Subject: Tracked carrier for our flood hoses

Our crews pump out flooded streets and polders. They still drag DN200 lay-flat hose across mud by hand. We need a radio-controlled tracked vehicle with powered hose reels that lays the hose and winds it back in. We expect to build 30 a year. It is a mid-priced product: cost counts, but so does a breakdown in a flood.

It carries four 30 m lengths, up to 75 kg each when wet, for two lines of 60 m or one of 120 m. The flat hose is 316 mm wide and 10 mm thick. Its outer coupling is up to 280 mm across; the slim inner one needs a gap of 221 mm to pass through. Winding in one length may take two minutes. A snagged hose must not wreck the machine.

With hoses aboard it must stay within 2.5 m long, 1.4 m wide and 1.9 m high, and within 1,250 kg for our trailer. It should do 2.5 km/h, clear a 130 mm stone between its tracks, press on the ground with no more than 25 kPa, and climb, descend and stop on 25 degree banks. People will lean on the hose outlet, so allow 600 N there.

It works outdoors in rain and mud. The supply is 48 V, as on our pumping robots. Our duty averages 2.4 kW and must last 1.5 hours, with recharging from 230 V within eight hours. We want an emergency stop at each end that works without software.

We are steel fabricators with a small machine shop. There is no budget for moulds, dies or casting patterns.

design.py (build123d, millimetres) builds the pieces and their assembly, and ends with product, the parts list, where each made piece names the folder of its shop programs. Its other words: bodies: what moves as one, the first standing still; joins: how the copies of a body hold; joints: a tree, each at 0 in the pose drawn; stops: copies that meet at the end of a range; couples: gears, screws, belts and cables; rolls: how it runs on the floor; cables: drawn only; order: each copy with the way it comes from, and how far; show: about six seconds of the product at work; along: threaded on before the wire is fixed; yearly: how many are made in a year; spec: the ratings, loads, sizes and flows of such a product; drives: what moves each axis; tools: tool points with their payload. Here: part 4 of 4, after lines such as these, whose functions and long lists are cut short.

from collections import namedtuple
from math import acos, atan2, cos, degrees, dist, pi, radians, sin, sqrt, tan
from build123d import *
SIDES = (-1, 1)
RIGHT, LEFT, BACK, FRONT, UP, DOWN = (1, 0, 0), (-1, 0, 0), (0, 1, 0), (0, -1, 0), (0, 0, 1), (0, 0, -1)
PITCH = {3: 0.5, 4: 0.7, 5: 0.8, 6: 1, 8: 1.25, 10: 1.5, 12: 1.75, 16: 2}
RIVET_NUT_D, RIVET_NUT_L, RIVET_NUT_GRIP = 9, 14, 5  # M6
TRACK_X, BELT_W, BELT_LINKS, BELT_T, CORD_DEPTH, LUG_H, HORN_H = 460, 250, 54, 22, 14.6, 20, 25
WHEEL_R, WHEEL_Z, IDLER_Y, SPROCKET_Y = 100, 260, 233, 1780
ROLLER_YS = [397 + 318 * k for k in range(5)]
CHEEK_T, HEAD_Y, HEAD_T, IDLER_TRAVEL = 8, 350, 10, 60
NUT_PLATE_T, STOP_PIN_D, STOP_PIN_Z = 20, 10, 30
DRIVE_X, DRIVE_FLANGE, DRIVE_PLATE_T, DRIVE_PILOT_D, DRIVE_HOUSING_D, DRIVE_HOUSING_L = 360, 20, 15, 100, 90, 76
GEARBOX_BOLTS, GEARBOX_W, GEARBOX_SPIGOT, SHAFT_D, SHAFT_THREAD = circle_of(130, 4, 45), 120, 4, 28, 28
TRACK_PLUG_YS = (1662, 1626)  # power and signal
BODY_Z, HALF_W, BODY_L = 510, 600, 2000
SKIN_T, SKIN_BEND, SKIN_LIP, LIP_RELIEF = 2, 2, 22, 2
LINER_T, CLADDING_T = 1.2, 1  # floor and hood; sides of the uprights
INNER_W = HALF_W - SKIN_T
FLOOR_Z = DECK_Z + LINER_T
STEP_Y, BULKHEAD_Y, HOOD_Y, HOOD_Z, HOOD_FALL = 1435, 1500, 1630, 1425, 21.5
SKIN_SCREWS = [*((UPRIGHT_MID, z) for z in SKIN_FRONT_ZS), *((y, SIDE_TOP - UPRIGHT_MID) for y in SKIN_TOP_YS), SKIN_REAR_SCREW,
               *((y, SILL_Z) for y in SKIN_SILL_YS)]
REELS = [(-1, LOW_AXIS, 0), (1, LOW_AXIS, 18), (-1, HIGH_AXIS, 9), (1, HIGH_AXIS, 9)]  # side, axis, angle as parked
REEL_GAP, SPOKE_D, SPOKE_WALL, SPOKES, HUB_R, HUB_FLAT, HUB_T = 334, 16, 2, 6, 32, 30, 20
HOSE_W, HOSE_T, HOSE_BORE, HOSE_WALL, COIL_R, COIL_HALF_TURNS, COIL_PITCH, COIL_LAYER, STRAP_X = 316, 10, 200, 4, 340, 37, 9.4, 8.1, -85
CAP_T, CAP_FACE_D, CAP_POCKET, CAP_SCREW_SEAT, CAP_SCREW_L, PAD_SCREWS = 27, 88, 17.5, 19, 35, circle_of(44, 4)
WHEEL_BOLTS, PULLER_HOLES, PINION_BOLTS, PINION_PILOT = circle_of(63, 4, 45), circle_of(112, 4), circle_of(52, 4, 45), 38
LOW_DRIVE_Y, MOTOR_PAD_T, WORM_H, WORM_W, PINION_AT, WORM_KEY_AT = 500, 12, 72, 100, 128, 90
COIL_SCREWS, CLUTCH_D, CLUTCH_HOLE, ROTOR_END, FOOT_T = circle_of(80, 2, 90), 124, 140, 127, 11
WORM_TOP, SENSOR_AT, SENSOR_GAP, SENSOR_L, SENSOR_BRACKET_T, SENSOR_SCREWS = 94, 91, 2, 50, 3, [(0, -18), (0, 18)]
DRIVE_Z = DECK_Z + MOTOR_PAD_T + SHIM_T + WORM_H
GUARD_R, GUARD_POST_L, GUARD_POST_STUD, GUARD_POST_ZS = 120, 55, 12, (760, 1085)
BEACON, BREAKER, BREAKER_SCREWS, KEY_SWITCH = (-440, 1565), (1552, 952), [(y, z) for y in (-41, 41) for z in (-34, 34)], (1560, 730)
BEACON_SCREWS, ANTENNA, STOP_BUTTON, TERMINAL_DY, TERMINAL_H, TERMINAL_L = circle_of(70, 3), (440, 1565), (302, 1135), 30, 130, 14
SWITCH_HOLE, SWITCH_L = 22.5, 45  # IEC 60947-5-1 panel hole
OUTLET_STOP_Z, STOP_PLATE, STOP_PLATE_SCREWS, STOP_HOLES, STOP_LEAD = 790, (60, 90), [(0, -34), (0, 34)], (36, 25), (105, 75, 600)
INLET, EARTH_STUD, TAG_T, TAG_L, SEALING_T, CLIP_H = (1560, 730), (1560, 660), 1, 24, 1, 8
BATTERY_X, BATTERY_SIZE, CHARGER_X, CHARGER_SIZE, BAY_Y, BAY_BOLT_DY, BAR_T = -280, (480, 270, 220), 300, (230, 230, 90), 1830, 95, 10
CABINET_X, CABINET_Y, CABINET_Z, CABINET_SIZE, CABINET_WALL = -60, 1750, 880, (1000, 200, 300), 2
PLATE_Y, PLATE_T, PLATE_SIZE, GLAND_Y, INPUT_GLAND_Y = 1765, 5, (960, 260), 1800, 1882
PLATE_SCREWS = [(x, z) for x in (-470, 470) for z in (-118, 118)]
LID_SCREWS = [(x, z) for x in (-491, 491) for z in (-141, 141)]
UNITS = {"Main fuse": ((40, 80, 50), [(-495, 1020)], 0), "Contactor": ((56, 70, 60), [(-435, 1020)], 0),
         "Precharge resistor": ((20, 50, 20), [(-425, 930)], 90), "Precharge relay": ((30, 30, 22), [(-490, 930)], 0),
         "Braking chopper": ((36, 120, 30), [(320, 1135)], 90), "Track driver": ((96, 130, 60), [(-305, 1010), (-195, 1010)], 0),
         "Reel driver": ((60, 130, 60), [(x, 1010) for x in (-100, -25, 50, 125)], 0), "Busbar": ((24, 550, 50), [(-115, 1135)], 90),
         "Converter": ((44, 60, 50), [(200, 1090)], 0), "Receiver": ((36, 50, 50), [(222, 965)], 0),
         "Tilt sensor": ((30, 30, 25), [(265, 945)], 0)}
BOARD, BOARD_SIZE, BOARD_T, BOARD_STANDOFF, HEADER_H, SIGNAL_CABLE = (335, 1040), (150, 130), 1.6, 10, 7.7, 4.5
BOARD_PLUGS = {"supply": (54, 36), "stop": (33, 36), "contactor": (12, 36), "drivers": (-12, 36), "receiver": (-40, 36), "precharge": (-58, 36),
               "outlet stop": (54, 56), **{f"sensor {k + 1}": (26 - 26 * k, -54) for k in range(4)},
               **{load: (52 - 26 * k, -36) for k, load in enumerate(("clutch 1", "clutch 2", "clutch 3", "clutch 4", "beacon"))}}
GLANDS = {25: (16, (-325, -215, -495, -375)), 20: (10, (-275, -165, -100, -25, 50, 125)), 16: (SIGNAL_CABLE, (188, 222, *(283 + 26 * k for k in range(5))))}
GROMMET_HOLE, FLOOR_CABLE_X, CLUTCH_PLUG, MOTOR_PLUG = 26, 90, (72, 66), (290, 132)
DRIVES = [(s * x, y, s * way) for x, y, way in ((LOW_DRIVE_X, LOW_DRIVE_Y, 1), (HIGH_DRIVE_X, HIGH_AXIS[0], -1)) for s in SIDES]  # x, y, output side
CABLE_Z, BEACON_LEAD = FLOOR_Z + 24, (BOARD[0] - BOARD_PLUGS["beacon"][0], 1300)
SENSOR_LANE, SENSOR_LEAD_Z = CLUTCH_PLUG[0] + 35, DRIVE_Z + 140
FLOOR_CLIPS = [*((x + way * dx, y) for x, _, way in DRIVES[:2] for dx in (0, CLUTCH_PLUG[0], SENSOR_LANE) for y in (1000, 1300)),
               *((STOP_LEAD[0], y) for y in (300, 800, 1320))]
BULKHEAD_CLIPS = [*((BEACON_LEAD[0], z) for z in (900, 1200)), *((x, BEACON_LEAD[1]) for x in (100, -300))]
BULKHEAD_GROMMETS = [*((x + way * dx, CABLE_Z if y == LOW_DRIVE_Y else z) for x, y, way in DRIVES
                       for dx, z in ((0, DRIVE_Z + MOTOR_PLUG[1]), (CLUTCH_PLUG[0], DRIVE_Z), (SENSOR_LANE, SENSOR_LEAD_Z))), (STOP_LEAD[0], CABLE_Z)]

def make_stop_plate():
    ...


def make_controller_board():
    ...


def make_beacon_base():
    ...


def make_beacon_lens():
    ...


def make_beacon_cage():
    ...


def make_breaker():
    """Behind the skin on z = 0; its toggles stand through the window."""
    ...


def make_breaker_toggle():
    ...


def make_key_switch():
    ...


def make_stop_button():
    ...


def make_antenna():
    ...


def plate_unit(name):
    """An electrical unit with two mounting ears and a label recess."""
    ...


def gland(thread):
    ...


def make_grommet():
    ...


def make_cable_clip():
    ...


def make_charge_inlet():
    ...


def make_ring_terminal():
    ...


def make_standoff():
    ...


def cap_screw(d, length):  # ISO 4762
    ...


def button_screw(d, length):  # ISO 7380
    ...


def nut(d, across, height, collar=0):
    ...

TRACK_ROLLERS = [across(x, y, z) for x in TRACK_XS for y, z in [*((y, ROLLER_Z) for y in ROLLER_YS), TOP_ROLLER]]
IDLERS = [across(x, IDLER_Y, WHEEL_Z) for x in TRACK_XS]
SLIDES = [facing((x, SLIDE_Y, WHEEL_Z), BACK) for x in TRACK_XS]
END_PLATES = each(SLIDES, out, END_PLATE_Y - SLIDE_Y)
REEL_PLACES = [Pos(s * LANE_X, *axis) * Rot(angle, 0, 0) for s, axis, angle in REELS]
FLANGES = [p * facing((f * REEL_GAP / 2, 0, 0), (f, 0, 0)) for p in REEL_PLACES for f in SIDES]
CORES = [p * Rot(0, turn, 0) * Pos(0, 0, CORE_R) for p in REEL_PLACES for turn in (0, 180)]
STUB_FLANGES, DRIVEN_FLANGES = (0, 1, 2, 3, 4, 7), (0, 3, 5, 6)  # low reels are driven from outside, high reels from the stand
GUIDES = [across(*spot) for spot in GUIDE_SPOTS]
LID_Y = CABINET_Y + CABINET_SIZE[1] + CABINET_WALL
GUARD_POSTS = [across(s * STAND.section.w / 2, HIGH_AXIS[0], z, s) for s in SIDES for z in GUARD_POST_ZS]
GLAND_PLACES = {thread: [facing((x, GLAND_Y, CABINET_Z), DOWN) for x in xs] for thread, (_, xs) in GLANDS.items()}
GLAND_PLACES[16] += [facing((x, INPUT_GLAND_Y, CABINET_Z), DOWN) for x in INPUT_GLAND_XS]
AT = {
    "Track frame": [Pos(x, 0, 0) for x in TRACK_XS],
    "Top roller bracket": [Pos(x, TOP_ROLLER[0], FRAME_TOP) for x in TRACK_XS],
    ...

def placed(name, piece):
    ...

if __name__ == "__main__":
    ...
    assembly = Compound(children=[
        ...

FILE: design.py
        *placed("Braking chopper", plate_unit("Braking chopper")),  # Braking chopper
        *placed("Track driver", plate_unit("Track driver")),  # Track driver
        *placed("Reel driver", plate_unit("Reel driver")),  # Reel driver
        *placed("Busbar", plate_unit("Busbar")),  # Busbar
        *placed("Converter", plate_unit("Converter")),  # Converter
        *placed("Receiver", plate_unit("Receiver")),  # Receiver
        *placed("Tilt sensor", plate_unit("Tilt sensor")),  # Tilt sensor
        *placed("Unit screw, thread lock", button_screw(4, 8)),  # Unit screw, thread lock
        *placed("Standoff", make_standoff()),  # Standoff
        *placed("Controller board", make_controller_board()),  # Controller board
        *placed("Board screw", cap_screw(3, 6)),  # Board screw
        *placed("Gland M25", gland(25)),  # Gland M25
        *placed("Gland M20", gland(20)),  # Gland M20
        *placed("Gland M16", gland(16)),  # Gland M16
        *placed("Gland nut M25", nut(25, 29, 4)),  # Gland nut M25
        *placed("Gland nut M20", nut(20, 24, 4)),  # Gland nut M20
        *placed("Gland nut M16", nut(16, 20, 4)),  # Gland nut M16
        *placed("Grommet", make_grommet()),  # Grommet
        *placed("Cable clip", make_cable_clip()),  # Cable clip
        *placed("Charge inlet", make_charge_inlet()),  # Charge inlet
        *placed("Earth stud", button_screw(8, 16)),  # Earth stud
        *placed("Ring terminal", make_ring_terminal()),  # Ring terminal
        *placed("Stop button", make_stop_button()),  # Stop button
        *placed("Stop plate", make_stop_plate()),  # Stop plate
        *placed("Key switch", make_key_switch()),  # Key switch
        *placed("Switch nut", nut(22, 27, 5)),  # Switch nut
        *placed("Breaker", make_breaker()),  # Breaker
        *placed("Breaker toggle", make_breaker_toggle()),  # Breaker toggle
        *placed("Breaker screw", button_screw(4, 10)),  # Breaker screw
        *placed("Beacon base", make_beacon_base()),  # Beacon base
        *placed("Beacon lens", make_beacon_lens()),  # Beacon lens
        *placed("Beacon cage", make_beacon_cage()),  # Beacon cage
        *placed("Beacon screw", button_screw(4, 10)),  # Beacon screw
        *placed("Antenna", make_antenna()),  # Antenna
        *placed("Antenna nut", nut(16, 20, 4)),  # Antenna nut
    ])


# ---- Pieces
ORANGE, BLACK, HOSE, ALLOY, MOTOR = "#d4700f paint", "#1d1d1f paint", "#d8d6cf fabric", "aluminium", "#26282b paint"
S235, C45, DC01 = "mild steel S235", "steel C45", "steel DC01"


def made(material, finish, *names):
    return {name: {"folder": name.lower().replace(" ", "_"), "material": material, "finish": finish} for name in names}


def standard(finish, sizes):
    return {name: {"bought": size, "finish": finish} for size, names in sizes.items() for name in names}


def unit(name, finish, grams, threads=(), **more):
    return {"bought": name, "finish": finish, "grams": grams, **({"threads": list(threads)} if threads else {}), **more}


def tapped(d, spots, z0, z1, pitch=None, male=False):
    return [{"male": male, "d": d, "pitch": pitch or PITCH[d], "from": [x, y, z0], "to": [x, y, z1]} for x, y in spots]


MIDDLE = [(0, 0)]
TRACK_MOTOR = "brushless gear motor 48 V 2000 W, 260 N m at its output, with Hall encoder, hypoid gearbox 30:1 and spring-applied holding brake"
REEL_MOTOR = "brushless gearmotor 48 V 500 W 1500 rpm with Hall encoder and worm gearbox 50:1"
CLUTCH = "electromagnetic multi-disc friction clutch 24 V 20 W 100 N m, open without power, with its output hub on a bearing"
SPROCKET_BEARING = "double-row ball bearing 4207-2RS C3 35 x 72 x 23"
HUB_BEARING = "sealed double-row angular contact ball bearing DAC35680037 35 x 68 x 37"
LAY_FLAT = "polyurethane lay-flat hose DN200 x 30 m"
BEACON_LAMP, ENCLOSURE = "amber warning beacon lamp 24 V 5 W with guard", "steel enclosure IP65 1000 x 300 x 200 with gasket and vent"
BREAKER_UNIT = "DC circuit breaker 3-pole 125 A a pole, poles in parallel"
WORM_TAPS = [{"male": False, "d": 6, "pitch": 1, "from": [s * WORM_W / 2, y, z], "to": [s * (WORM_W / 2 - 14), y, z]} for s in SIDES for y, z in COIL_SCREWS]
WORM_TAPS += tapped(6, SENSOR_SCREWS, WORM_TOP, WORM_TOP - 14)

pieces = {
    **made(S235, BLACK, "Track frame", "Top roller bracket", "Cross member", "Rear cross member", "End pad", "Post", "Rail", "Rail tie", "Brace", "Bumper", "Bumper end", "Mount lug",
           "Tensioner housing", "Housing strip", "End plate", "Slide tube", "Fork head", "Fork cheek"),
    **made("structural steel S355", BLACK, "Drive plate", "Reel stub"),
    **made(S235, ORANGE, "Sill", "End tube", "Cross tube", "Mount pad", "Upright front", "Upright slope", "Upright top", "Upright rear",
           "Front beam", "Beam sleeve", "Bearing plate", "Stand", "Stand plate", "Motor pad", "Battery bar", "Stand strut", "Stand cap", "Corner post",
           "Upright bearer", "Rear cross tube", "Middle upright front", "Peg socket", "Coupling chock",
           "Shelf rail", "Roller post", "Roller cheek", "Flange quadrant", "Reel hub"),
    **made("structural steel S355", ORANGE, "Shelf back", "Shelf plate", "Spoke", "Core plate", "Drum bar", "Drive web"),
    **made(DC01, ORANGE, "Floor", "Side cladding", "Middle cladding", "Hood", "Cabinet tray", "Front skin left", "Front skin right", "Rear skin left",
           "Rear skin right", "Fascia", "Rear panel"),
    **made(DC01, BLACK, "Chain cover left", "Chain cover right", "Chain guard", "Chain guard right", "Cable guard"),
    **made(DC01, "#f2c200 paint", "Stop plate"),
    **made(S235, "zinc steel", "Nut plate", "Sensor bracket"),
    **made("structural steel S355", "zinc steel", "Chuck keeper"),
    **made(S235, "steel", "Drive spacer", "Reel spacer"),
    **made(C45, BLACK, "Track roller", "Idler", "Sprocket housing"),
    **made(C45, "zinc steel", "Roller axle", "Idler axle", "Inner chuck", "Outer chuck"),
    **made("alloy steel 42CrMo4", "zinc steel", "Sprocket shaft", "High spindle"),
    **made("wear steel 450 HB", BLACK, "Sprocket", "Chain wheel", "High chain wheel", "Chain pinion"),
    **made("stainless steel 304", "stainless steel", "Roller tube", "Guide axle", "Seal sleeve", "Thrust button"),
    **made("aluminium 6061-T6", BLACK, "Reel housing", "Hub housing", "Bearing cap"),
    **made("aluminium 5052-H32", ALLOY, "Mounting plate"),
    **made("acetal (POM)", "black plastic", "Roller bush", "Peg"),
    **made("brass C260", "brass", "Drag pad"),
    **made("brass C360", "brass", "Drag plunger"),
    **made("stainless spring steel 301", "stainless steel", "Retainer spring"),
    **made("spring steel", "blackened steel", "Recoil spring", "Drag spring"),
    **made("FR4", "green plastic", "Controller board"),
    **standard("zinc steel", {
        "ISO4017 M12x25": ["Mount bolt, thread lock"], "ROD M16x220": ["Tension screw"], "ISO4762 M10x50": ["Gearbox screw"], "ISO4762 M8x25": ["Chuck screw"],
        "ISO4017 M16x30": ["Hub bolt, thread lock"], "ISO10642 M8x16": ["High wheel screw, thread lock"],
        "ISO7040 M10": ["Shelf nut"], "ISO4762 M8x30": ["Motor screw"], "ISO4762 M8x20": ["Foot screw", "Clutch screw, thread lock", "Hub screw, thread lock"], "ISO4762 M8x16": ["Cabinet bolt"],
        "ISO7040 M8": ["Lock nut"], "ISO10642 M8x20": ["Wheel screw, thread lock"], "ISO7380 M6x12": ["Cabinet screw", "Bracket screw, thread lock"],
        "ISO7380 M6x8": ["Cover screw, thread lock"], "ISO4762 M6x16": ["Pinion screw"], "ISO10642 M6x16": ["Housing screw, thread lock"],
        "ISO10642 M6x40": ["Coil screw"], "ISO7380 M4x10": ["Beacon screw"], "ISO7380 M4x8": ["Unit screw, thread lock"], "ISO4762 M3x6": ["Board screw"]}),
    **standard("black zinc steel", {
        "ISO4017 M12x25": ["Axle bolt, thread lock"], "ISO4035 M16": ["Thrust nut"], "ISO4762 M10x30": ["Sprocket screw, thread lock"],
        "ISO4762 M10x65": ["Shelf screw"], "ISO4762 M6x35": ["Cap screw"], "ISO4026 M8x10": ["Drag screw, thread lock"]}),
    **standard("stainless steel", {
        "ISO7380 M8x16": ["Earth stud"], "ISO7380 M8x12": ["Skin bolt"], "ISO7380 M6x16": ["Skin screw, thread lock"], "ISO7380 M5x20": ["Pad screw, thread lock"], "ISO7380 M4x10": ["Breaker screw"],
        "ISO10642 M5x10": ["Retainer screw"], "ISO4032 M5": ["Retainer nut, thread lock"], "DIN6799 9": ["Axle clip"]}),
    **standard("steel", {"BEARING 6204": ["Wheel bearing inner", "Wheel bearing outer"]}),
    "Ring saddle": unit("weld-on lashing point 2 t", BLACK, 120, material=S235),
    "Tie ring": unit("weld-on lashing point 2 t", ORANGE, 400, material=S235),
    "Stop pin": unit("spring pin ISO 8752 10 x 90", "blackened steel", 35),
    "Axle pin": unit("spring pin ISO 8752 5 x 30", "stainless steel", 3),
    "Ring pin": unit("ball detent pin 5 x 40 with ring", "zinc steel", 12),
    "Lip seal": unit("double-lip shaft seal 25 x 47 x 7", "black rubber", 14, material="rubber NBR"),
    "Drive bearing inner": unit("ball bearing 6207-2RS C3 35 x 72 x 17", "steel", 100),
    "Drive bearing outer": unit("ball bearing 6207-2RS C3 35 x 72 x 17", "steel", 190),
    "Sprocket bearing inner": unit(SPROCKET_BEARING, "steel", 140),
    "Sprocket bearing outer": unit(SPROCKET_BEARING, "steel", 260),
    "Reel bearing inner": unit("ball bearing 6207-2RS C3 35 x 72 x 17", "steel", 100),
    "Reel bearing outer": unit("ball bearing 6207-2RS C3 35 x 72 x 17", "steel", 190),
    "Circlip": unit("circlip DIN 471 35 x 1.5", "blackened steel", 4, material="spring steel"),
    "Hub bearing inner": unit(HUB_BEARING, "steel", 220),
    "Hub bearing outer": unit(HUB_BEARING, "steel", 300),
    "Hub circlip": unit("circlip DIN 472 68 x 2.5", "blackened steel", 20, material="spring steel"),
    "Hub washer": unit("hardened shaft end washer 17 x 50 x 5", "zinc steel", 68),
    "Axle shim": unit("shim washer 13 x 24 x 0.5", "stainless steel", 1),
    "Track key": unit("parallel key DIN 6885 A 8 x 7 x 80", "steel", 34),
    "Clutch key": unit("parallel key DIN 6885 A 8 x 7 x 50", "steel", 21),
    "Shaft washer": unit("shaft end washer 10.5 x 42 x 5", "zinc steel", 50),
    "Clutch washer": unit("shaft end washer 8.4 x 31 x 3", "zinc steel", 16),
    "Track belt": unit("rubber track 250 x 72 x 54 with steel cords and links", "black rubber", 55000, material="rubber NR"),
    "Track gearmotor": unit(TRACK_MOTOR, MOTOR, 21000, tapped(10, GEARBOX_BOLTS, 0, -22)),
    "Track gearmotor output": unit(TRACK_MOTOR, "steel", 900),
    "Reel gearmotor": unit(REEL_MOTOR, MOTOR, 10000, WORM_TAPS),
    "Reel gearmotor output": unit(REEL_MOTOR, "steel", 700, tapped(8, MIDDLE, ROTOR_END - 1, ROTOR_END - 24)),
    "Clutch coil": unit(CLUTCH, "blackened steel", 1000),
    "Clutch rotor": unit(CLUTCH, "zinc steel", 1700),
    "Clutch hub": unit(CLUTCH, "zinc steel", 1100, tapped(6, PINION_BOLTS, PINION_AT, PINION_AT - 14)),
    "Reel sensor": unit("inductive proximity sensor M12 x 1, 24 V 0.3 W, PNP, range 4 mm, IP67", "chrome", 30, tapped(12, MIDDLE, 0, SENSOR_L, 1, True)),
    "Sensor nut": unit("sensor lock nut M12 x 1", "chrome", 4, tapped(12, MIDDLE, 0, 4, 1)),
    "Disc springs": unit("two disc springs DIN 2093 A 25 x 12.2 x 1.5 in series", "blackened steel", 9),
    "Grip screw": unit("socket screw M6 x 35 with tall knurled head", "blackened steel", 22, tapped(6, MIDDLE, 0, -CAP_SCREW_L, male=True)),
    "Shim pack": unit("eight shim washers 8.4 x 16 x 1", "stainless steel", 9),
    "Rivet nut": unit("knurled rivet nut M6 with flush head", "zinc steel", 3, tapped(6, MIDDLE, -RIVET_NUT_GRIP, -RIVET_NUT_L)),
    "Sealing washer": unit("bonded sealing washer M8", "zinc steel", 1),
    "Cable clip": unit("bonded cable clip with tie, 25 x 25", "black plastic", 3),
    "Ring terminal": unit("serrated ring terminal M8, 1.5 mm2", "brass", 2),
    "Charge inlet": unit("mains inlet 230 V IP67 with earth pin, fuse 6.3 A and cap", "black plastic", 60, tapped(22, MIDDLE, 0, -SWITCH_L, 1.5, True)),
    "Low chain": unit("roller chain 10B-1, 15.875 mm pitch, 88 links", "blackened steel", 1300),
    "High chain": unit("roller chain 10B-1, 15.875 mm pitch, 118 links", "blackened steel", 1750),
    "Hose coil": unit(LAY_FLAT, HOSE, 45000, material="fabric"),
    **{name: unit(LAY_FLAT, HOSE, grams, material="fabric") for name, grams in (("Low hose end", 2400), ("High hose end left", 900), ("High hose end right", 900))},
    "Coil strap": unit("PET strap 18 x 1", "#11804a plastic", 50, material="PET", flexible=True),
    "Coupling head": unit("quarter-turn hose coupling DN200", ALLOY, 3300),
    "Coupling seal": unit("quarter-turn hose coupling DN200", "black rubber", 90),
    "Coupling latch": unit("quarter-turn hose coupling DN200", "#a51c18 paint", 30),
    "Hose clamp": unit("three-segment hose clamp DN200", ALLOY, 1500),
    "Coupling spigot": unit("hose coupling spigot DN200", ALLOY, 2100),
    "Spigot seal": unit("hose coupling spigot DN200", "#c8281e plastic", 50),
    "Band clamp": unit("band hose clamp 200 to 213", "brass", 300, material="mild steel S235"),
    "Battery": unit("LiFePO4 battery 48 V 100 Ah with 300 A protection board and thermistor", "#3d9fd0 paint", 42000),
    "Charger": unit("battery charger 58 V 15 A IP65", BLACK, 4000),
    "Cabinet": unit(ENCLOSURE, "#d9cfb8 paint", 8000, tapped(6, PLATE_SCREWS, PLATE_Y - PLATE_T - CABINET_Y, 1) + tapped(6, LID_SCREWS, CABINET_SIZE[1], CABINET_SIZE[1] - 16)),
    "Cabinet lid": unit("lid with gasket for enclosure 1000 x 300", "#d9cfb8 paint", 3000),
    "Main fuse": unit("fuse 275 A 80 V in covered holder with 5 A branch fuse", "black plastic", 180),
    "Contactor": unit("main contactor 48 V 300 A, coil 24 V 6 W", "black plastic", 450),
    "Precharge resistor": unit("precharge resistor 22 ohm 50 W", "gold anodised aluminium", 30),
    "Precharge relay": unit("precharge relay 80 V DC 10 A, coil 24 V 1 W", "black plastic", 40),
    "Braking chopper": unit("braking chopper 60 V with its resistor, 2 kJ a stop", ALLOY, 300),
    "Track driver": unit("brushless motor driver 48 V 100 A with brake output, safe torque off and RS-485", ALLOY, 1200),
    "Reel driver": unit("brushless motor driver 48 V 25 A with safe torque off and RS-485", BLACK, 500),
    "Busbar": unit("covered two-pole busbar 300 A with branch fuses", "dark grey plastic", 1100),
    "Converter": unit("DC converter 48 V to 24 V 150 W with fuse and enable input", ALLOY, 300),
    "Receiver": unit("radio receiver 2.4 GHz 24 V 2 W with RS-485", "dark grey plastic", 120),
    "Tilt sensor": unit("two-axis tilt sensor 24 V 1 W with RS-485", "black plastic", 50),
    "Guard post": unit("hexagon standoff M6 x 55", "zinc steel", 60,
                       tapped(6, MIDDLE, 0, -GUARD_POST_STUD, male=True) + tapped(6, MIDDLE, GUARD_POST_L, GUARD_POST_L - GUARD_POST_STUD - 1)),
    "Standoff": unit("hexagon standoff M3 x 10", "brass", 2, tapped(3, MIDDLE, 0, -6, male=True) + tapped(3, MIDDLE, BOARD_STANDOFF, BOARD_STANDOFF - 7)),
    **{f"Gland M{d}": unit(f"cable gland M{d} x 1.5", "black plastic", 14, tapped(d, MIDDLE, 0, -8, 1.5, True)) for d in GLANDS},
    **{f"Gland nut M{d}": unit(f"gland lock nut M{d} x 1.5", "black plastic", 2, tapped(d, MIDDLE, 0, 4, 1.5)) for d in GLANDS},
    "Grommet": unit("cable grommet 18 x 26", "black rubber", 4, material="rubber EPDM"),
    "Stop button": unit("emergency stop button 22 mm IP66, contacts 24 V 5 A", "red plastic", 60, tapped(22, MIDDLE, 0, -SWITCH_L, 1.5, True)),
    "Key switch": unit("key switch 22 mm 60 V 2 A", "black plastic", 70, tapped(22, MIDDLE, 0, -SWITCH_L, 1.5, True)),
    "Switch nut": unit("panel nut M22 x 1.5", "zinc steel", 9, tapped(22, MIDDLE, 0, 5, 1.5)),
    "Breaker": unit(BREAKER_UNIT, "light grey plastic", 480, tapped(4, BREAKER_SCREWS, 0, 8)),
    "Breaker toggle": unit(BREAKER_UNIT, "#1f56b0 plastic", 10),
    "Beacon base": unit(BEACON_LAMP, "black plastic", 250, tapped(4, BEACON_SCREWS, 0, 12)),
    "Beacon lens": unit(BEACON_LAMP, "#ff5a0a plastic", 80),
    "Beacon cage": unit(BEACON_LAMP, "chrome", 140),
    "Antenna": unit("whip antenna 2.4 GHz", "black plastic", 60, tapped(16, MIDDLE, 0, -16, 1.5, True)),
    "Antenna nut": unit("panel nut M16 x 1.5", "zinc steel", 5, tapped(16, MIDDLE, 0, 4, 1.5)),
}
pieces["Nut plate"]["threads"] = tapped(16, MIDDLE, 0, NUT_PLATE_T)
pieces["Retainer spring"]["flexible"] = True
for name in pieces:
    if "bought" in pieces[name] and any(word in name.lower() for word in ("hose", "coupling", "spigot", "band clamp", "strap")):
        pieces[name]["prop"] = True


# ---- Bodies and joins
def every(*names):
    return [f"{name}-{k + 1}" for name in names for k in range(len(AT[name]))]


def share(k, *kinds):
    """The copies that belong to the k-th of like units; a kind is a name, or (name, copies a unit)."""
    counted = [(kind, 1) if isinstance(kind, str) else kind for kind in kinds]
    return [copy for name, count in counted for copy in every(name)[k * count:(k + 1) * count]]


def joined(kind, many, few, numbers=None):
    """Joins the copies of `many` evenly to those of `few`, or to the numbered ones."""
    copies = every(many)
    numbers = numbers or [k * len(AT[few]) // len(copies) + 1 for k in range(len(copies))]
    return [[copy, f"{few}-{n}", kind] for copy, n in zip(copies, numbers) if n]


HANDS = ("left", "right")
REEL_NAMES = [f"{level} {hand}" for level in ("low", "high") for hand in HANDS]
ROLLER_NAMES = [f"{hand} {which}" for hand in HANDS for which in [*(f"roller {k + 1}" for k in range(len(ROLLER_YS))), "top roller"]]
GUIDE_NAMES = [f"{hand} {which} roller" for which in ("lower guide", "upper guide") for hand in HANDS]
WHEEL_TURNING = [("Wheel bearing outer", 2), ("Lip seal", 2)]
WHEEL_STANDING = [("Wheel bearing inner", 2), ("Seal sleeve", 2), ("Axle shim", 2), ("Axle bolt, thread lock", 2)]
FIRST_IDLER = len(ROLLER_NAMES)

bodies = {"chassis": every("Track frame")}
for k, hand in enumerate(HANDS):
    bodies[f"{hand} sprocket"] = share(k, "Sprocket", "Sprocket shaft", "Track gearmotor output", "Track key", "Shaft washer", ("Sprocket screw, thread lock", 6),
                                       "Drive bearing inner", "Sprocket bearing inner", "Drive spacer") + share(12 + k, "Sprocket screw, thread lock")
    bodies[f"{hand} fork"] = share(k, "Slide tube", "Fork head", ("Fork cheek", 2), "Recoil spring", "Nut plate", ("Stop pin", 2), "Idler axle") + share(FIRST_IDLER + k, *WHEEL_STANDING)
    bodies[f"{hand} idler"] = share(k, "Idler") + share(FIRST_IDLER + k, *WHEEL_TURNING)
    bodies[f"{hand} tension screw"] = share(k, "Tension screw", ("Thrust nut", 4))
for k, name in enumerate(ROLLER_NAMES):
    bodies[name] = share(k, "Track roller", *WHEEL_TURNING)
for k, name in enumerate(GUIDE_NAMES):
    bodies[name] = share(k, "Roller tube", ("Roller bush", 2))
for k, name in enumerate(REEL_NAMES):
    reel = share(k, ("Flange quadrant", 8), ("Drum bar", 2), ("Spoke", 2 * SPOKES), ("Reel hub", 2), "Drive web", ("Core plate", 2), ("Coupling chock", 4),
                 ("Retainer spring", 2), ("Retainer screw", 4), ("Retainer nut, thread lock", 4), "Hose coil", "Coupling spigot", "Spigot seal", "Band clamp")
    if k < 2:
        on_chuck = ["Chuck keeper", ("Chuck screw", 2), "Circlip", "Reel spacer", ("Reel bearing inner", 2)]
        reel += share(k, ("Reel stub", 2), "Inner chuck", "Outer chuck", "Chain wheel", ("Wheel screw, thread lock", 4), *on_chuck) + share(2 + k, *on_chuck)
    else:
        bolted = ["Hub washer", "Hub bolt, thread lock"]
        reel += share(k - 2, "High spindle", "Hub bearing inner", "High chain wheel", ("High wheel screw, thread lock", 6), "Coil strap", *bolted)
        reel += share(k, *bolted) + share(2 + k, "Reel stub")
    bodies[f"{name} reel"] = reel
    bodies[f"{name} pinion"] = (share(k, "Clutch hub", "Chain pinion", ("Pinion screw", 4))
                                + share(k, "Clutch rotor", "Reel gearmotor output", "Clutch key", "Clutch washer", "Clutch screw, thread lock"))
for k, peg in enumerate(every("Peg")):
    bodies[f"peg {k + 1}"] = [peg]

CROSS_TUBES = ("Cross tube", "Upright bearer", "Rear cross tube")
# MAG fillet welds; stitches on sheet
WELDS = [("Top roller bracket", "Track frame"), ("Drive plate", "Track frame"), ("End pad", "Track frame"), ("End pad", "Cross member", (1, 2) * 2),

         ("Drive plate", "Rear cross member"), ("Post", "Cross member", (1, 1)), ("Post", "Rear cross member", (0, 0, 1, 1)),
         ("Rail", "Post", (1, 2)), ("Post", "Rail tie", (0, 0, 1, 1)), ("Rail", "Rail tie"), ("Brace", "Post", (1, 2)), ("Brace", "Rail"),
         ("Rail", "Bumper", (1, 1)), ("Rail", "Bumper", (2, 2)), ("Bumper end", "Bumper"), ("Mount lug", "Rail"), ("Tensioner housing", "Track frame"), ("Housing strip", "Tensioner housing"),
         ("End plate", "Tensioner housing"), ("Ring saddle", "Track frame"), ("Slide tube", "Fork head"), ("Fork cheek", "Fork head"),
         ("End tube", "Sill", (1, 1)), ("End tube", "Sill", (2, 2)), ("Mount pad", "Cross tube", (1, 2, 0) * 2), ("Mount pad", "Rear cross tube", (0, 0, 1) * 2),
         *((tube, "Sill", [n] * 3) for tube in CROSS_TUBES for n in (1, 2)), *((tube, "Floor") for tube in ("Sill", "End tube", *CROSS_TUBES)),
         ("Upright front", "Sill"), ("Upright front", "End tube", (1, 1)), ("Middle upright front", "End tube"), ("Upright rear", "Upright bearer"), ("Upright rear", "Sill", (1, 0, 2)),
         ("Upright front", "Upright slope", (1, 3)), ("Middle upright front", "Upright slope", (2,)), ("Upright slope", "Upright top"), ("Upright top", "Upright rear"),
         ("Front beam", "Upright front"), ("Front beam", "Middle upright front"), ("Beam sleeve", "Front beam"),
         *(("Bearing plate", tube, (1, 2, 2, 3)) for tube in ("Upright top", "Upright rear", "Upright slope")),
         *((sheet, tube, numbers) for sheet, numbers in (("Side cladding", (1, 3)), ("Middle cladding", (2, 2))) for tube in ("Upright top", "Upright rear")),
         ("Side cladding", "Upright front"), ("Middle cladding", "Middle upright front"),
         ("Cross tube", "Stand", (0, 1, 1)), ("Stand strut", "Stand"), ("Stand strut", "Upright rear", (2,)), ("Stand plate", "Stand"),
         ("Stand cap", "Stand"), ("Stand cap", "Stand cap", (2,)), ("Stand plate", "Stand cap"), ("Stand plate", "Stand cap", (2, 1)),
         ("Motor pad", "Cross tube", (1, 1, 2, 2)), ("Motor pad", "Cross tube", (0, 0, 3, 3)), ("Motor pad", "Upright bearer", (1, 1)),
         ("Battery bar", "Floor"), ("Corner post", "Sill"), ("Hood", "Floor"),
         *((f"Rear skin {hand}", other, (n,)) for k, hand in enumerate(HANDS) for other, n in (
             ("Sill", k + 1), ("Upright rear", 2 * k + 1), ("Corner post", k + 1), ("Hood", 1), ("Cabinet tray", 1))),
         ("Shelf rail", "Shelf back"), ("Shelf plate", "Shelf back"), ("Shelf plate", "Shelf rail"), ("Roller post", "Shelf plate"), ("Roller cheek", "Shelf plate"),
         ("Peg socket", "Shelf plate"), ("Spoke", "Reel hub"), ("Drum bar", "Core plate"), ("Coupling chock", "Core plate"), ("Core plate", "Drive web"), ("Drum bar", "Drive web"),
         ("Reel stub", "Reel hub", [f + 1 for f in STUB_FLANGES]), ("Drive web", "Reel hub", [f + 1 for f in DRIVEN_FLANGES]),
         ("Spoke", "Drive web", [(f in DRIVEN_FLANGES) * (f // 2 + 1) for f in range(len(FLANGES)) for _ in range(SPOKES)]),
         *(("Spoke", "Flange quadrant", [n and 4 * f + n for f in range(len(FLANGES)) for n in beside]) for beside in ((1, 1, 2, 3, 3, 4), (4, 0, 0, 2, 0, 0))),
         ("Flange quadrant", "Flange quadrant", [4 * f + n for f in range(len(FLANGES)) for n in (2, 3, 4, 1)]),
         ("Spoke", "Core plate", [n and 2 * reel + n for reel in range(len(REELS)) for n in (0, 1, 1, 0, 2, 2) * 2])]
SPIGOT_HOSES = [("Hose coil", (1, 2, 3, 4)), ("High hose end left", (5,)), ("High hose end right", (6,))]
IN_ROLLERS, IN_IDLERS = [k // 2 + 1 for k in range(2 * FIRST_IDLER)], [0] * 2 * FIRST_IDLER + [1, 1, 2, 2]
PRESSED = [("Coupling head", "Low hose end"), *((hose, "Coupling spigot", numbers) for hose, numbers in SPIGOT_HOSES),
           ("Wheel bearing outer", "Track roller", IN_ROLLERS), ("Wheel bearing outer", "Idler", IN_IDLERS),
           ("Lip seal", "Track roller", IN_ROLLERS), ("Lip seal", "Idler", IN_IDLERS),
           ("Drive bearing inner", "Sprocket shaft"), ("Sprocket bearing inner", "Sprocket shaft"),
           ("Reel bearing outer", "Reel housing"), ("Hub bearing outer", "Hub housing"), ("Hub bearing inner", "High spindle"),
           ("Stop pin", "Slide tube"), ("Roller bush", "Roller tube"), ("Axle pin", "Roller post")]
# Retaining compound seals the sleeves, and keeps the sliding rings of the bearings from creeping
GLUED = [("Seal sleeve", "Roller axle", IN_ROLLERS), ("Seal sleeve", "Idler axle", IN_IDLERS),
         ("Drive bearing outer", "Sprocket housing"), ("Sprocket bearing outer", "Sprocket housing"),
         ("Reel bearing inner", "Inner chuck", (1, 1, 2, 2)), ("Reel bearing inner", "Outer chuck", [0] * 4 + [1, 1, 2, 2]),
         ("Cable clip", "Floor", [1] * len(FLOOR_CLIPS)), ("Cable clip", "Hood", [0] * len(FLOOR_CLIPS) + [1] * len(BULKHEAD_CLIPS))]
RIVETED_TUBES = [*(f"{tube}-{n}" for k in range(2) for tube, n, count in (("Upright front", k + 1, 2), ("Upright top", 2 * k + 1, 3), ("Upright rear", 2 * k + 1, 1),
                                                                         ("Sill", k + 1, 2)) for _ in range(count)),
                 *["End tube-1"] * 3, "Upright front-1", "Upright front-2", *["End tube-2"] * 3, "Corner post-2", "Corner post-1",
                 *["Middle upright front-1"] * 2, *["Rear cross member-1"] * 2, *["Rear cross tube-1"] * 2, *["Stand-1"] * len(GUARD_POSTS)]
CLAMPED = [("Hose clamp", "Low hose end"), *((hose, "Band clamp", numbers) for hose, numbers in SPIGOT_HOSES)]
joins = [join for kind, table in (("weld", WELDS), ("press", PRESSED), ("glue", GLUED), ("clamp", CLAMPED), ("tie", [("Coil strap", "Hose coil", (3, 4))]),
                                  ("snap", [("Ring pin", "Roller post"), ("Inner chuck", "Circlip", (1, 2)), ("Outer chuck", "Circlip", (3, 4)),
                                            ("Hub housing", "Hub circlip"), ("Axle clip", "Guide axle")]))
         for row in table for join in joined(kind, *row)] + [[nut, tube, "crimp"] for nut, tube in zip(every("Rivet nut"), RIVETED_TUBES)]


# ---- Joints and drives
def hinge(name, place, on="chassis"):
    return {"name": name, "type": "hinge", "on": on, "moves": name, "at": list(place.position), "axis": RIGHT}


joints, couples, stops, drives = [], [], [], []
for k, (hand, s) in enumerate(zip(HANDS, SIDES)):
    sprocket, belt = share(k, "Sprocket", "Track belt")
    # The inner pair of nuts is the tension screw's collar. The outer pair, jammed, turns it, and run down on the end plate locks it.
    joints += [hinge(f"{hand} sprocket", AT["Sprocket"][k]),
               {**hinge(f"{hand} tension screw", END_PLATES[k]), "axis": BACK, "range": [-360 * IDLER_TRAVEL / PITCH[16], 0],
                "holds_by": [f"Thrust nut-{4 * k + 3}", f"End plate-{k + 1}"]},
               {"name": f"{hand} idler slide", "type": "slide", "on": "chassis", "moves": f"{hand} fork", "at": list(SLIDES[k].position), "axis": BACK, "range": [0, IDLER_TRAVEL]},
               hinge(f"{hand} idler", IDLERS[k], f"{hand} fork")]
    # As drawn the belt is taut and stops the fork; the screw can go further, to take up wear
    stops += [{"joint": f"{hand} idler slide", "at": IDLER_TRAVEL, "between": share(k, "Fork head", "Tensioner housing")},
              {"joint": f"{hand} idler slide", "at": 0, "between": share(k, "Idler", "Track belt")}]
    couples += [{"follows": f"{hand} idler slide", "drive": f"{hand} tension screw", "ratio": -PITCH[16] / 360, "between": share(k, "Nut plate", "Tension screw")},
                {"follows": f"{hand} idler", "drive": f"{hand} sprocket", "between": [f"Idler-{k + 1}", sprocket], "belt": belt},
                *({"follows": name, "drive": f"{hand} sprocket", "between": [f"Track roller-{n + 1}", sprocket], "belt": belt} for n, name in enumerate(ROLLER_NAMES) if hand in name)]
    # 9.5 N m x 30 x 0.91 at 67 rpm: 2.9 km/h
    drives.append({"joint": f"{hand} sprocket", "by": share(k, "Track gearmotor", "Track gearmotor output"), "rated": 260, "peak": 500, "speed": 400, "brake": True})
joints += [hinge(name, place) for name, place in zip(ROLLER_NAMES + GUIDE_NAMES, TRACK_ROLLERS + GUIDES)]
joints += [{**hinge(f"peg {k + 1}", place), "type": "slide", "axis": UP, "range": [0, 30], "loose": True} for k, place in enumerate(AT["Peg"])]
for k, (name, wheel, chain) in enumerate(zip(REEL_NAMES, every("Chain wheel", "High chain wheel"), every("Low chain", "High chain"))):
    # Under power the clutch holds the gearmotor's shaft to the pinion, and slips at 250 N m on the reel; without power the reel runs against its drag brake alone
    joints += [hinge(f"{name} reel", REEL_PLACES[k]), hinge(f"{name} pinion", AT["Chain pinion"][k])]
    couples.append({"follows": f"{name} pinion", "drive": f"{name} reel", "between": [f"Chain pinion-{k + 1}", wheel], "belt": chain})
    # 3.2 N m x 50 x 2.5 x 0.6 at 12 rpm; the clutch sets the peak
    drives.append({"joint": f"{name} reel", "by": share(k, "Reel gearmotor", "Reel gearmotor output"), "rated": 240, "peak": 250, "speed": 72})


# ---- Cables
def run(d, *way, finish="black rubber"):
    """A cable on the chassis through the corners of its way, each rounded to 3.3 diameters."""
    way = [Vector(p) for p in way]
    legs = [(b - a).normalized() for a, b in zip(way, way[1:])]
    through = [(way[0], legs[0])]
    for corner, before, after in zip(way[1:], legs, legs[1:]):
        reach = 3.3 * d * tan(radians(before.get_angle(after)) / 2)
        through += [(corner - before * reach, before), (corner + after * reach, after)]
    return {"d": d, "finish": finish, "through": [["chassis", list(p), list(leg)] for p, leg in [*through, (way[-1], legs[-1])]]}


def terminal(name, k=0, side=0, end=0, x=None):
    """A terminal on a unit's left or right side, or on its lower or upper end."""
    (w, h, d), spots, turn = UNITS[name]
    w, h = (h, w) if turn else (w, h)
    return spots[k][0] + side * w / 2 if x is None else x, min(GLAND_Y, PLATE_Y + d - 10), spots[k][1] + end * h / 2


def leaving(start, z, y):
    """Down through the gland, and forward under the tray."""
    return start, (*start[:2], z), (start[0], y, z)


def over_floor(x, y):
    """From the grommet in the bulkhead forward through the clips."""
    return [(x, BULKHEAD_Y - 40, CABLE_Z), (x, BULKHEAD_Y - 140, FLOOR_Z + CLIP_H), (x, y, FLOOR_Z + CLIP_H)]


def plug(name, y=GLAND_Y):
    x, z = BOARD[0] - BOARD_PLUGS[name][0], BOARD[1] + BOARD_PLUGS[name][1]
    return (x, PLATE_Y + BOARD_STANDOFF + BOARD_T + HEADER_H, z), (x, y, z)


def board_to_front(name, y, other, k, rise):
    (_, _, d), spots, _ = UNITS[other]
    (x, z), (start, corner) = spots[k], plug(name, y)
    return run(4, start, corner, (corner[0], y, z + rise), (x, y, z + rise), (x, PLATE_Y + d - 1, z + rise))


def upward(d, start, other, **more):
    return run(d, start, (*start[:2], terminal(other, end=-1)[2]), **more)


# 230 V, 4 A, when charging: fused inlet > three-core cable > charger; the inlet's earth also goes to a stud of its own on the welded body.
# 48 V, 260 A peak: battery (300 A) > breaker > main fuse (275 A) > contactor (300 A) > busbar (300 A), 50 mm2; the charger feeds the battery's charge port.
#   Beside the contactor a relay and 22 ohms bring the bus to 46 V in a second, and only then does it close; with both open nothing drains the battery.
#   A chopper on the busbar takes what the motors feed back while the contactor is open.
#   2 track drivers (100 A) > track motors, 90 A peak, 3 x 10 mm2; a second cable to each carries Hall encoder, thermistor and brake.
#   4 reel drivers (25 A) > reel motors, 20 A peak, one hybrid cable each with phases, Hall encoder and thermistor.
# 24 V, 6 A: converter, fed through the main fuse's 5 A branch and enabled by the key switch > controller board.
#   Board outputs: contactor coil (0.25 A), precharge relay (0.04 A), 4 clutches (0.85 A each), beacon (0.2 A).
#   Board inputs: 4 reel sensors, by which it counts the turns and stops before a hose's end. RS-485 links the receiver with the tilt sensor beside it and, in a chain, the six drivers.
#   Two stop buttons in series, at the outlets and at the service end, feed contactor, relay, clutches and, by a fourth core in that chain, the drivers'
#   safe torque off: either one cuts motors and brake outputs, so that the track brakes close by their springs and the reels come free.
MAIN_CABLE = 13
RED, TERMINAL_X, TERMINAL_Z, BREAKER_X = "red plastic", BATTERY_X + BATTERY_SIZE[0] / 2 + TERMINAL_L, FLOOR_Z + BAR_T + TERMINAL_H, 70 - INNER_W
PLUS_Y, MINUS_Y, BATTERY_LANE, MINUS_X, CLIP_Y = BAY_Y + TERMINAL_DY, BAY_Y - TERMINAL_DY, 1606, GLANDS[25][1][3], BULKHEAD_Y + LINER_T + CLIP_H
DRIVERS = [(name, k) for name in ("Track driver", "Reel driver") for k in range(len(AT[name]))]
fuse_top, converter_top, contactor_top, busbar_end = (terminal("Main fuse", end=1), terminal("Converter", end=1), terminal("Contactor", end=1), terminal("Busbar", side=1))
chopper, (stop_x, stop_y, stop_z) = terminal("Braking chopper", side=-1), STOP_LEAD
cables = [
    run(MAIN_CABLE, (TERMINAL_X, PLUS_Y, TERMINAL_Z), (50, PLUS_Y, TERMINAL_Z), (50, BATTERY_LANE, TERMINAL_Z - 30), (-440, BATTERY_LANE, TERMINAL_Z - 30),
        (-440, BREAKER[0] - 20, 780), (-440, BREAKER[0] - 20, BREAKER[1] + 24), (BREAKER_X, BREAKER[0] - 20, BREAKER[1] + 24), finish=RED),
    run(MAIN_CABLE, *leaving(terminal("Main fuse", end=-1), 810, 1660), (-480, BREAKER[0] + 20, 840), (-480, BREAKER[0] + 20, BREAKER[1] - 24),
        (BREAKER_X, BREAKER[0] + 20, BREAKER[1] - 24), finish=RED),
    run(MAIN_CABLE, *leaving(terminal("Busbar", end=-1, x=MINUS_X), 810, BATTERY_LANE), (MINUS_X, BATTERY_LANE, TERMINAL_Z), (25, BATTERY_LANE, TERMINAL_Z),
        (25, MINUS_Y, TERMINAL_Z), (TERMINAL_X, MINUS_Y, TERMINAL_Z)),
    run(8, (HALF_W - SWITCH_L, *INLET), (CHARGER_X, *INLET), (CHARGER_X, 1640, FLOOR_Z + 50), (CHARGER_X, BAY_Y - CHARGER_SIZE[1] / 2, FLOOR_Z + 50)),
    run(3, (HALF_W - SWITCH_L, INLET[0], INLET[1] - 7), (525, INLET[0], INLET[1] - 7), (525, INLET[0], 700), (INNER_W - 2.6, EARTH_STUD[0], 700),
        (INNER_W - 2.6, EARTH_STUD[0], EARTH_STUD[1] + TAG_L), finish="green plastic"),
    run(MAIN_CABLE, terminal("Main fuse", side=1), terminal("Contactor", side=-1), finish=RED),
    run(MAIN_CABLE, contactor_top, (*contactor_top[:2], busbar_end[2]), terminal("Busbar", side=-1), finish=RED),
    run(8, (BATTERY_X + BATTERY_SIZE[0] / 2, BAY_Y, FLOOR_Z + 50), (CHARGER_X - CHARGER_SIZE[0] / 2, BAY_Y, FLOOR_Z + 50)),
    upward(3, terminal("Precharge relay", end=1, x=fuse_top[0] + 15), "Main fuse", finish=RED),
    run(3, terminal("Precharge relay", side=1), terminal("Precharge resistor", side=-1), finish=RED),
    upward(3, terminal("Precharge resistor", end=1, x=contactor_top[0] + 20), "Contactor", finish=RED),
    *(run(4, (busbar_end[0], chopper[1], chopper[2] + s * 6), (*chopper[:2], chopper[2] + s * 6), finish=finish) for s, finish in zip(SIDES, (RED, "black rubber"))),
    *(upward(8 if name == "Track driver" else 4, terminal(name, k, end=1, x=terminal(name, k)[0] + s * 20), "Busbar", finish=finish)
      for name, k in DRIVERS for s, finish in zip(SIDES, (RED, "black rubber"))),
    *(run(4, terminal(*a, side=1), terminal(*b, side=-1)) for a, b in zip(DRIVERS, DRIVERS[1:])),
    run(3, fuse_top, (*fuse_top[:2], 1165), (*converter_top[:2], 1165), converter_top, finish=RED),
    run(3, busbar_end, (converter_top[0] - 14, *busbar_end[1:]), terminal("Converter", end=1, x=converter_top[0] - 14)),
    run(SIGNAL_CABLE, *plug("supply"), (terminal("Converter", side=1)[0], *plug("supply")[1][1:])),
    run(5, *plug("stop", 1860), (STOP_BUTTON[0], 1860, STOP_BUTTON[1]), (STOP_BUTTON[0], LID_Y - SWITCH_L, STOP_BUTTON[1])),
    board_to_front("contactor", 1845, "Contactor", 0, 10),
    board_to_front("drivers", 1870, "Reel driver", 3, 35),
    board_to_front("receiver", 1905, "Receiver", 0, 0),
    run(4, (terminal("Receiver", side=1)[0], *terminal("Tilt sensor", side=-1)[1:]), terminal("Tilt sensor", side=-1)),
    board_to_front("precharge", 1925, "Precharge relay", 0, 0),
    run(SIGNAL_CABLE, plug("outlet stop")[0], *leaving(plug("outlet stop", INPUT_GLAND_Y)[1], 810, 1570), (stop_x, 1570, CABLE_Z), *over_floor(stop_x, 200), STOP_LEAD,
        (0, stop_y, stop_z), (0, stop_y, OUTLET_STOP_Z), (0, SWITCH_L - SKIN_T, OUTLET_STOP_Z)),
    run(SIGNAL_CABLE, *leaving(terminal("Converter", end=-1, x=GLANDS[16][1][0]), 835, 1610), (-460, 1610, 880), (-470, KEY_SWITCH[0], KEY_SWITCH[1]), (SWITCH_L - HALF_W, *KEY_SWITCH)),
    run(SIGNAL_CABLE, *leaving(terminal("Receiver", end=-1), 830, 1620), (*ANTENNA, 1100), (*ANTENNA, HOOD_Z - 16)),
    run(SIGNAL_CABLE, plug("beacon")[0], *leaving(plug("beacon")[1], 830, CLIP_Y), *((x, CLIP_Y, BEACON_LEAD[1]) for x in (BEACON_LEAD[0], BEACON[0])),
        (*BEACON, 1350), (*BEACON, HOOD_Z - 12)),
]
for k, s in enumerate(SIDES):
    for d, x, z, y in zip((16, 10), (GLANDS[25][1][k], GLANDS[20][1][k]), (795, 815), TRACK_PLUG_YS):
        cables.append(run(d, *leaving(terminal("Track driver", k, end=-1, x=x), z, y), (s * FLOOR_CABLE_X, y, 670 + 30 * s), (s * FLOOR_CABLE_X, y, WHEEL_Z),
                          (s * (DRIVE_X - GEARBOX_W - 22), y, WHEEL_Z)))
for k, ((x, y, way), driver) in enumerate(zip(DRIVES, (0, 3, 1, 2))):
    (_, motor_z), (clutch_x, clutch_z), (sensor_x, sensor_z) = BULKHEAD_GROMMETS[3 * k:3 * k + 3]
    motor, clutch, lane = (x, y + MOTOR_PLUG[0], DRIVE_Z + MOTOR_PLUG[1]), (clutch_x, y + CLUTCH_PLUG[1], DRIVE_Z), 1534 + 8 * k
    sensor = (x + way * SENSOR_AT, y, SENSOR_LEAD_Z)
    last = [over_floor(lane_x, end[1] + 160) + [(end[0], end[1] + 60, end[2])] if y == LOW_DRIVE_Y else [] for lane_x, end in ((x, motor), (clutch_x, clutch))]
    last += [over_floor(sensor_x, y + 400) + [(sensor[0], y + 160, SENSOR_LEAD_Z)] if y == LOW_DRIVE_Y else [(sensor_x, BULKHEAD_Y - 60, sensor_z)]]
    (start, corner), (pin, bend) = plug(f"clutch {driver + 1}"), plug(f"sensor {driver + 1}", INPUT_GLAND_Y)
    cables += [run(10, *leaving(terminal("Reel driver", driver, end=-1), 820, 1585), (x, 1585, motor_z), *last[0], motor),
               run(SIGNAL_CABLE, start, *leaving(corner, 830, lane), (clutch_x, lane, clutch_z), *last[1], clutch),
               run(SIGNAL_CABLE, pin, *leaving(bend, 815, lane + 40), (sensor_x, lane + 40, sensor_z), *last[2], sensor,
                   (*sensor[:2], DRIVE_Z + CLUTCH_D / 2 + SENSOR_GAP + SENSOR_L))]


# ---- Order of assembly
def put(copies, way=UP, travel=300):
    return [{"put": [copy], "from": list(way), "travel": travel} for copy in copies]


def along(copies, sign=1, travel=80):
    """Each copy comes along its own z axis, as a screw does."""
    return [step for copy in copies for name, _, n in [copy.rpartition("-")] for step in put([copy], AT[name][int(n) - 1].z_axis.direction * sign, travel)]


def aside(name, steps, way=UP, travel=300):
    return [{"group": name, "steps": steps}, *put([f"@{name}"], way, travel)]


def bearing(kind, k, sign):
    return together(share(k, f"{kind} bearing inner", f"{kind} bearing outer"), sign, 220)


def cartridge(k):
    return along(share(k, "Reel housing")) + bearing("Reel", 2 * k, -1) + along(share(k, "Reel spacer")) + bearing("Reel", 2 * k + 1, 1)


def wheel_steps(k, wheel, axle):
    return (along([wheel, axle], 1, 150) + bearing("Wheel", 2 * k, 1) + bearing("Wheel", 2 * k + 1, 1)
            + along(share(k, ("Lip seal", 2))) + along(share(k, ("Seal sleeve", 2)), -1))


def together(copies, sign=1, travel=80):
    return [{**along(copies[:1], sign, travel)[0], "put": copies}]


def by_way(copies, *path):
    return [{"put": [copy], "path": path} for copy in copies]


def glands(in_floor):
    return [copy for part in ("", "nut ") for d in GLANDS for k, copy in enumerate(every(f"Gland {part}M{d}")) if (k >= len(GLAND_PLACES[d])) == in_floor]


def laid(copy, how):
    return [{"put": [copy], "in_place": how}]


steps = put(["Track frame-1"]) + put(share(0, "Drive plate", ("End pad", 2)) + every("Cross member", "Rear cross member"), RIGHT)
steps += aside("right frame", put(share(1, "Track frame", "Drive plate", ("End pad", 2)), LEFT), RIGHT)
for k, s in enumerate(SIDES):
    steps += put(share(k, "Top roller bracket", "Tensioner housing")) + along(share(k, ("Housing strip", 2), "End plate"))
    steps += [{"put": share(n, "Ring saddle", "Tie ring"), "from": [s, 0, 0], "travel": 100} for n in (2 * k, 2 * k + 1)]
steps += put(every("Post", "Brace", "Rail", "Rail tie", "Bumper", "Bumper end", "Mount lug"))
order = aside("undercarriage", steps)
for k, name in enumerate(ROLLER_NAMES):
    way = UP if "top" in name else DOWN
    order += aside(name, wheel_steps(k, *share(k, "Track roller", "Roller axle")), way, 100)
    order += put(share(k, ("Axle shim", 2)), way, 60) + along(share(k, ("Axle bolt, thread lock", 2)), 1, 40)
for k, (hand, s) in enumerate(zip(HANDS, SIDES)):
    nuts = share(k, ("Thrust nut", 4))
    order += aside(f"{hand} tension screw", along(share(k, "Tension screw") + nuts[:2]), FRONT) + along(nuts[2:])
    fork = along(share(k, "Fork head", "Slide tube")) + put(share(k, ("Fork cheek", 2)), FRONT) + along(share(k, "Recoil spring", "Nut plate"), 1, 250)
    fork += along(share(k, ("Stop pin", 2)), 1, 100) + aside(f"{hand} idler", wheel_steps(FIRST_IDLER + k, *share(k, "Idler", "Idler axle")), FRONT)
    order += aside(f"{hand} fork", fork + put(share(FIRST_IDLER + k, ("Axle shim", 2)), FRONT, 60) + along(share(FIRST_IDLER + k, ("Axle bolt, thread lock", 2))), FRONT)
    # On the bench each bearing is pressed on by its inner ring; the housing slides over the outer rings, and the gearmotor onto the key
    spindle = along(share(k, "Sprocket shaft")) + bearing("Sprocket", k, -1) + along(share(k, "Drive spacer", "Sprocket housing"), -1, 220) + bearing("Drive", k, -1)
    spindle += along(share(k, "Track key")) + together(share(k, "Track gearmotor", "Track gearmotor output"), -1, 150)
    spindle += along(share(k, "Shaft washer") + share(12 + k, "Sprocket screw, thread lock"))
    order += [{"group": f"{hand} final drive", "steps": spindle}, *by_way([f"@{hand} final drive"], [-s * 82, 0, 0], [0, 650, 0])]
    order += along(share(k, ("Gearbox screw", 4), "Sprocket", ("Sprocket screw, thread lock", 6)))
    order += laid(f"Track belt-{k + 1}", "wound")  # the endless belt is levered on with the idler drawn back

steps = put(["Sill-1"]) + put(every("End tube", *CROSS_TUBES) + ["Sill-2"], RIGHT)
steps += put(every("Mount pad", "Floor", "Motor pad", "Battery bar", "Stand", "Stand cap", "Stand plate"))
for k, (front, plates, sheets) in enumerate((("Upright front-1", (1,), ["Side cladding-1"]), ("Middle upright front-1", (2, 3), every("Middle cladding")),
                                             ("Upright front-2", (4,), ["Side cladding-2"]))):
    upright = put([front] + share(k, "Upright slope", "Upright top")) + put(share(k, "Upright rear"), BACK)
    steps += aside(f"upright {k + 1}", upright + put([f"Bearing plate-{n}" for n in plates], DOWN, 700) + put(sheets, UP, 750))
steps += put(every("Front beam", "Beam sleeve"), FRONT) + put(every("Stand strut"), RIGHT, 100) + put(every("Corner post", "Hood"))
steps += put(["Rear skin left-1"], LEFT) + put(["Cabinet tray-1"], RIGHT, 1300) + put(["Rear skin right-1"], RIGHT)
order += aside("body", steps) + along(every("Mount bolt, thread lock"), 1, 40) + along(every("Rivet nut", "Grommet") + every("Cable clip")[:-2], 1, 20)
order += by_way(every("Cable clip")[-2:], [0, 60, 0], [0, 0, -200], [0, 600, 0]) + by_way(glands(True)[:4], [0, 0, -120], [0, 500, 0]) + along(glands(True)[4:], 1, 20)
order += by_way(["Skin bolt-1"], [60, 0, 0], [0, 0, 400]) + along(["Lock nut-5", "Earth stud-1", "Ring terminal-1", "Lock nut-6", "Charge inlet-1", "Switch nut-3"])
order += aside("outlet stop", along(["Stop plate-1", "Stop button-2", "Switch nut-4"]), FRONT) + along(every("Skin screw, thread lock")[26:28])
order += by_way(["Cable guard-1"], [0, 70, 0], [0, 0, -80], [0, 500, 0]) + along(every("Skin screw, thread lock")[28:], 1, 30)

for k, name in enumerate(REEL_NAMES):
    s, way = REELS[k][0], DRIVES[k][2]
    drive = [{"put": share(k, "Reel gearmotor", "Reel gearmotor output")}] + along(share(k, "Clutch key"))
    drive += along(share(k, "Clutch coil", ("Coil screw", 2)), 1, 100) + together(share(k, "Clutch rotor", "Clutch hub"), 1, 100)
    drive += along(share(k, "Chain pinion", ("Pinion screw", 4), "Clutch washer", "Clutch screw, thread lock"), 1, 100)
    order += along(share(k, ("Shim pack", 4)), 1, 900)
    order += [{"group": f"{name} drive", "steps": drive}, {"put": [f"@{name} drive"], "path": [[-way * 80, 0, 0], [0, -112, 0], [0, 0, 1000]]}] + along(share(k, ("Motor screw", 4)), 1, 900)
    if k < 2:
        order += aside(f"{name} inner bearing", cartridge(k) + along(share(k, "Inner chuck"), -1) + along(share(k, "Circlip")), (s, 0, 0), 100) + along(share(k, ("Housing screw, thread lock", 6)))
        order += by_way(share(k, "Chain wheel"), [0, -150, -200], [s * 150, 0, 0]) + along(share(k, "Outer chuck"), -1, 160) + along(share(k, ("Wheel screw, thread lock", 4)))
        order += aside(f"{name} outer bearing", cartridge(2 + k), (s, 0, 0), 100)
        cap = along(share(k, "Bearing cap", ("Pad screw, thread lock", 4), "Drag screw, thread lock")) + along(share(k, "Thrust button", "Disc springs", "Drag pad"), -1)
        order += along(share(2 + k, "Circlip")) + aside(f"{name} cap", cap, (s, 0, 0), 100) + along(share(k, "Grip screw", ("Cap screw", 5)))
        order += laid(f"Low chain-{k + 1}", "opened") + put([f"Chain cover {HANDS[k]}-1"], (s, 0, 0)) + along(share(k, ("Cover screw, thread lock", 3)))
    else:
        n = k - 2
        hub = along(share(n, "Hub housing")) + bearing("Hub", n, 1) + along(share(n, "Hub circlip")) + along(share(n, "High spindle"), -1)
        order += aside(f"{name} hub", hub + along(share(n, "Hub washer", "Hub bolt, thread lock")), (s, 0, 0), 100) + along(share(n, ("Hub screw, thread lock", 4)))
        order += along(share(n, ("Drag spring", 2), ("Drag plunger", 2), "High chain wheel"), -1) + along(share(n, ("High wheel screw, thread lock", 6)))
        order += laid(f"High chain-{n + 1}", "opened")
for k, (s, guard) in enumerate(zip(SIDES, every("Chain guard", "Chain guard right"))):
    order += by_way(share(k, ("Guard post", 2)), [s * 70, 0, 0], [0, -140, 0], [0, 0, 1000])
    order += by_way([guard], [s * 34, 0, 0], [0, 0, 1000]) + along(share(3 + k, ("Cover screw, thread lock", 2)), 1, 40)
for k, name in enumerate(REEL_NAMES):
    order += aside(f"{name} sensor", along(share(k, "Sensor bracket", "Reel sensor", ("Sensor nut", 2)))) + along(share(k, ("Bracket screw, thread lock", 2)))


def guide_roller(k):
    """The upper guide rollers drop into their slots with the axle clipped in them."""
    axle = along(share(k, "Guide axle"), 1, 450) + put(share(k, ("Axle clip", 2)), FRONT, 30) if k > 1 else []
    return aside(GUIDE_NAMES[k], along(share(k, "Roller tube")) + along(share(k, ("Roller bush", 2)), -1) + axle, UP, 60)


order += put(every("Battery", "Charger"), BACK, 350) + along(every("Foot screw"), 1, 30)
order += [{"put": ["Breaker-1", "Breaker toggle-1"], "path": [[100, 0, 0], [0, 600, 0]]}] + along(every("Breaker screw") + ["Key switch-1", "Switch nut-1"], 1, 50)
order += together(every("Beacon base", "Beacon lens", "Beacon cage")) + along(every("Beacon screw", "Antenna", "Antenna nut"))
panel = along(every("Mounting plate", *UNITS, "Unit screw, thread lock", "Standoff", "Controller board", "Board screw"))
cabinet = along(["Cabinet-1"]) + along(glands(False), 1, 20) + aside("panel", panel, BACK, 250)
order += [{"group": "cabinet", "steps": cabinet + along(every("Cabinet screw")[:4])}, {"put": ["@cabinet"], "path": [[0, 0, 30], [0, 300, 0]]}]
order += along(every("Sealing washer", "Cabinet bolt"), 1, 25) + by_way(every("Lock nut")[:4], [0, 0, -40], [0, 250, 0])
order += aside("lid", along(["Cabinet lid-1", "Stop button-1", "Switch nut-2"]), BACK) + along(every("Cabinet screw")[4:])

for k in (2, 3, 0, 1):
    name, s, reel = REEL_NAMES[k], REELS[k][0], []
    rearward, lift = (axis.direction for axis in (REEL_PLACES[k].y_axis, REEL_PLACES[k].z_axis))
    for f in (2 * k, 2 * k + 1):
        flange = along(share(f, "Reel hub") + (share(STUB_FLANGES.index(f), "Reel stub") if f in STUB_FLANGES else []) + share(f, ("Spoke", SPOKES), ("Flange quadrant", 4)))
        reel += aside(f"flange {f + 1}", flange + (put(share(k, "Drive web"), -FLANGES[f].z_axis.direction) if f in DRIVEN_FLANGES else []), RIGHT)
        for n in (f, f + 1) if f == 2 * k else ():
            inward = -CORES[n].z_axis.direction
            reel += aside(f"core {n + 1}", put(share(n, "Core plate", ("Coupling chock", 2)), inward) + put(share(n, "Drum bar"), -inward), RIGHT)
    reel += along(share(k, ("Retainer spring", 2)), -1) + along(share(k, ("Retainer screw", 4), ("Retainer nut, thread lock", 4)))
    if k < 2:
        order += aside(f"{name} reel", reel, lift, 600)
        for n in (k, 2 + k):
            order += put(share(n, "Chuck keeper"), lift, 400) + along(share(n, ("Chuck screw", 2)))
    else:
        order += [{"group": f"{name} reel", "steps": reel}, *by_way([f"@{name} reel"], [s * 30, 0, 0], [0, 0, 600])]
        order += along(share(k, "Hub washer", "Hub bolt, thread lock"), 1, 40)
    order += [{"group": f"{name} inner coupling", "steps": together(share(k, "Coupling spigot", "Spigot seal")) + along(share(k, "Band clamp"), -1)}]
    order += by_way([f"@{name} inner coupling"], list(rearward * 170), list(lift * 600))
    order += laid(f"Hose coil-{k + 1}", "wound") + (laid(f"Coil strap-{k - 1}", "tied") if k > 1 else [])
for k, hand in enumerate(HANDS):
    order += aside(f"{hand} high hose end", put([f"High hose end {hand}-1"]) + along(share(4 + k, "Band clamp")) + together(share(4 + k, "Coupling spigot", "Spigot seal")))

shelf = put(["Shelf back-1", "Shelf rail-1"], FRONT) + aside("shelf plate", along(every("Shelf plate", "Peg socket"))) + put(every("Roller post", "Roller cheek", "Peg"))
order += put(["Fascia-1"], FRONT) + along(every("Skin screw, thread lock")[16:21]) + aside("shelf", shelf, FRONT) + along(every("Shelf screw")) + along(every("Shelf nut"), 1, 25)
for k, (hand, s) in enumerate(zip(HANDS, SIDES)):
    order += guide_roller(k) + put(share(k, "Guide axle"), (s, 0, 0), 450) + put(share(k, ("Axle clip", 2)), FRONT, 30) + along(share(k, ("Axle pin", 2)), -1, 40)
    order += laid(f"Low hose end-{k + 1}", "threaded") + guide_roller(2 + k) + along(share(k, ("Ring pin", 2)), -1, 40)
    order += along(share(k, "Hose clamp"), 1, 150) + together(share(k, "Coupling head", "Coupling seal", "Coupling latch"), 1, 150)
    order += put([f"Front skin {hand}-1"], (s, 0, 0)) + along(share(k, ("Skin screw, thread lock", len(SKIN_SCREWS))))
order += put(["Rear panel-1"], BACK) + along(every("Skin screw, thread lock")[21:26])


def driven(mm):
    return {"roll": mm, **{f"{hand} sprocket": -round(degrees(mm / (WHEEL_R + CORD_DEPTH))) for hand in HANDS}}


def paid_out(level, mm):
    return {f"{level} {hand} reel": round(degrees(mm / COIL_R)) for hand in HANDS}


product = {
    "name": "Tracked hose reel carrier vehicle",
    "yearly": 30,
    "pieces": pieces,
    "bodies": bodies,
    "joins": joins,
    "joints": joints,
    "stops": stops,
    "couples": couples,
    "drives": drives,
    "tools": [{"on": f"Core plate-{2 * k + 1}", "at": list(place.position), "payload_kg": 75} for k, place in enumerate(REEL_PLACES)],  # a wet hose with its couplings
    "rolls": {"along": BACK, "wheels": []},  # no wheel touches the ground: it runs on the two tracks
    "cables": cables,
    "order": order,
    # Before a high reel pays out, its strap is cut and the empty low reel is lifted out of its chucks, so that the hose runs straight to the guide roller.
    "show": [{"move": {**driven(900), **paid_out("low", 900)}, "seconds": 2.5},
             {"move": {**driven(1500), **paid_out("high", 600)}, "seconds": 1.5},
             {"move": {**driven(0), **paid_out("low", 0), **paid_out("high", 0)}, "seconds": 2.5}],
    "spec": {"grams": 720000, "volts": 48, "watts": 2400, "run_hours": 1.5, "use": "vehicle, outdoor, wet",
             "loads": [{"joint": "left sprocket", "newton_metres": 500}, {"joint": "low left reel", "newton_metres": 250}, {"on": "Shelf rail-1", "newtons": 600, "way": DOWN}]},
}
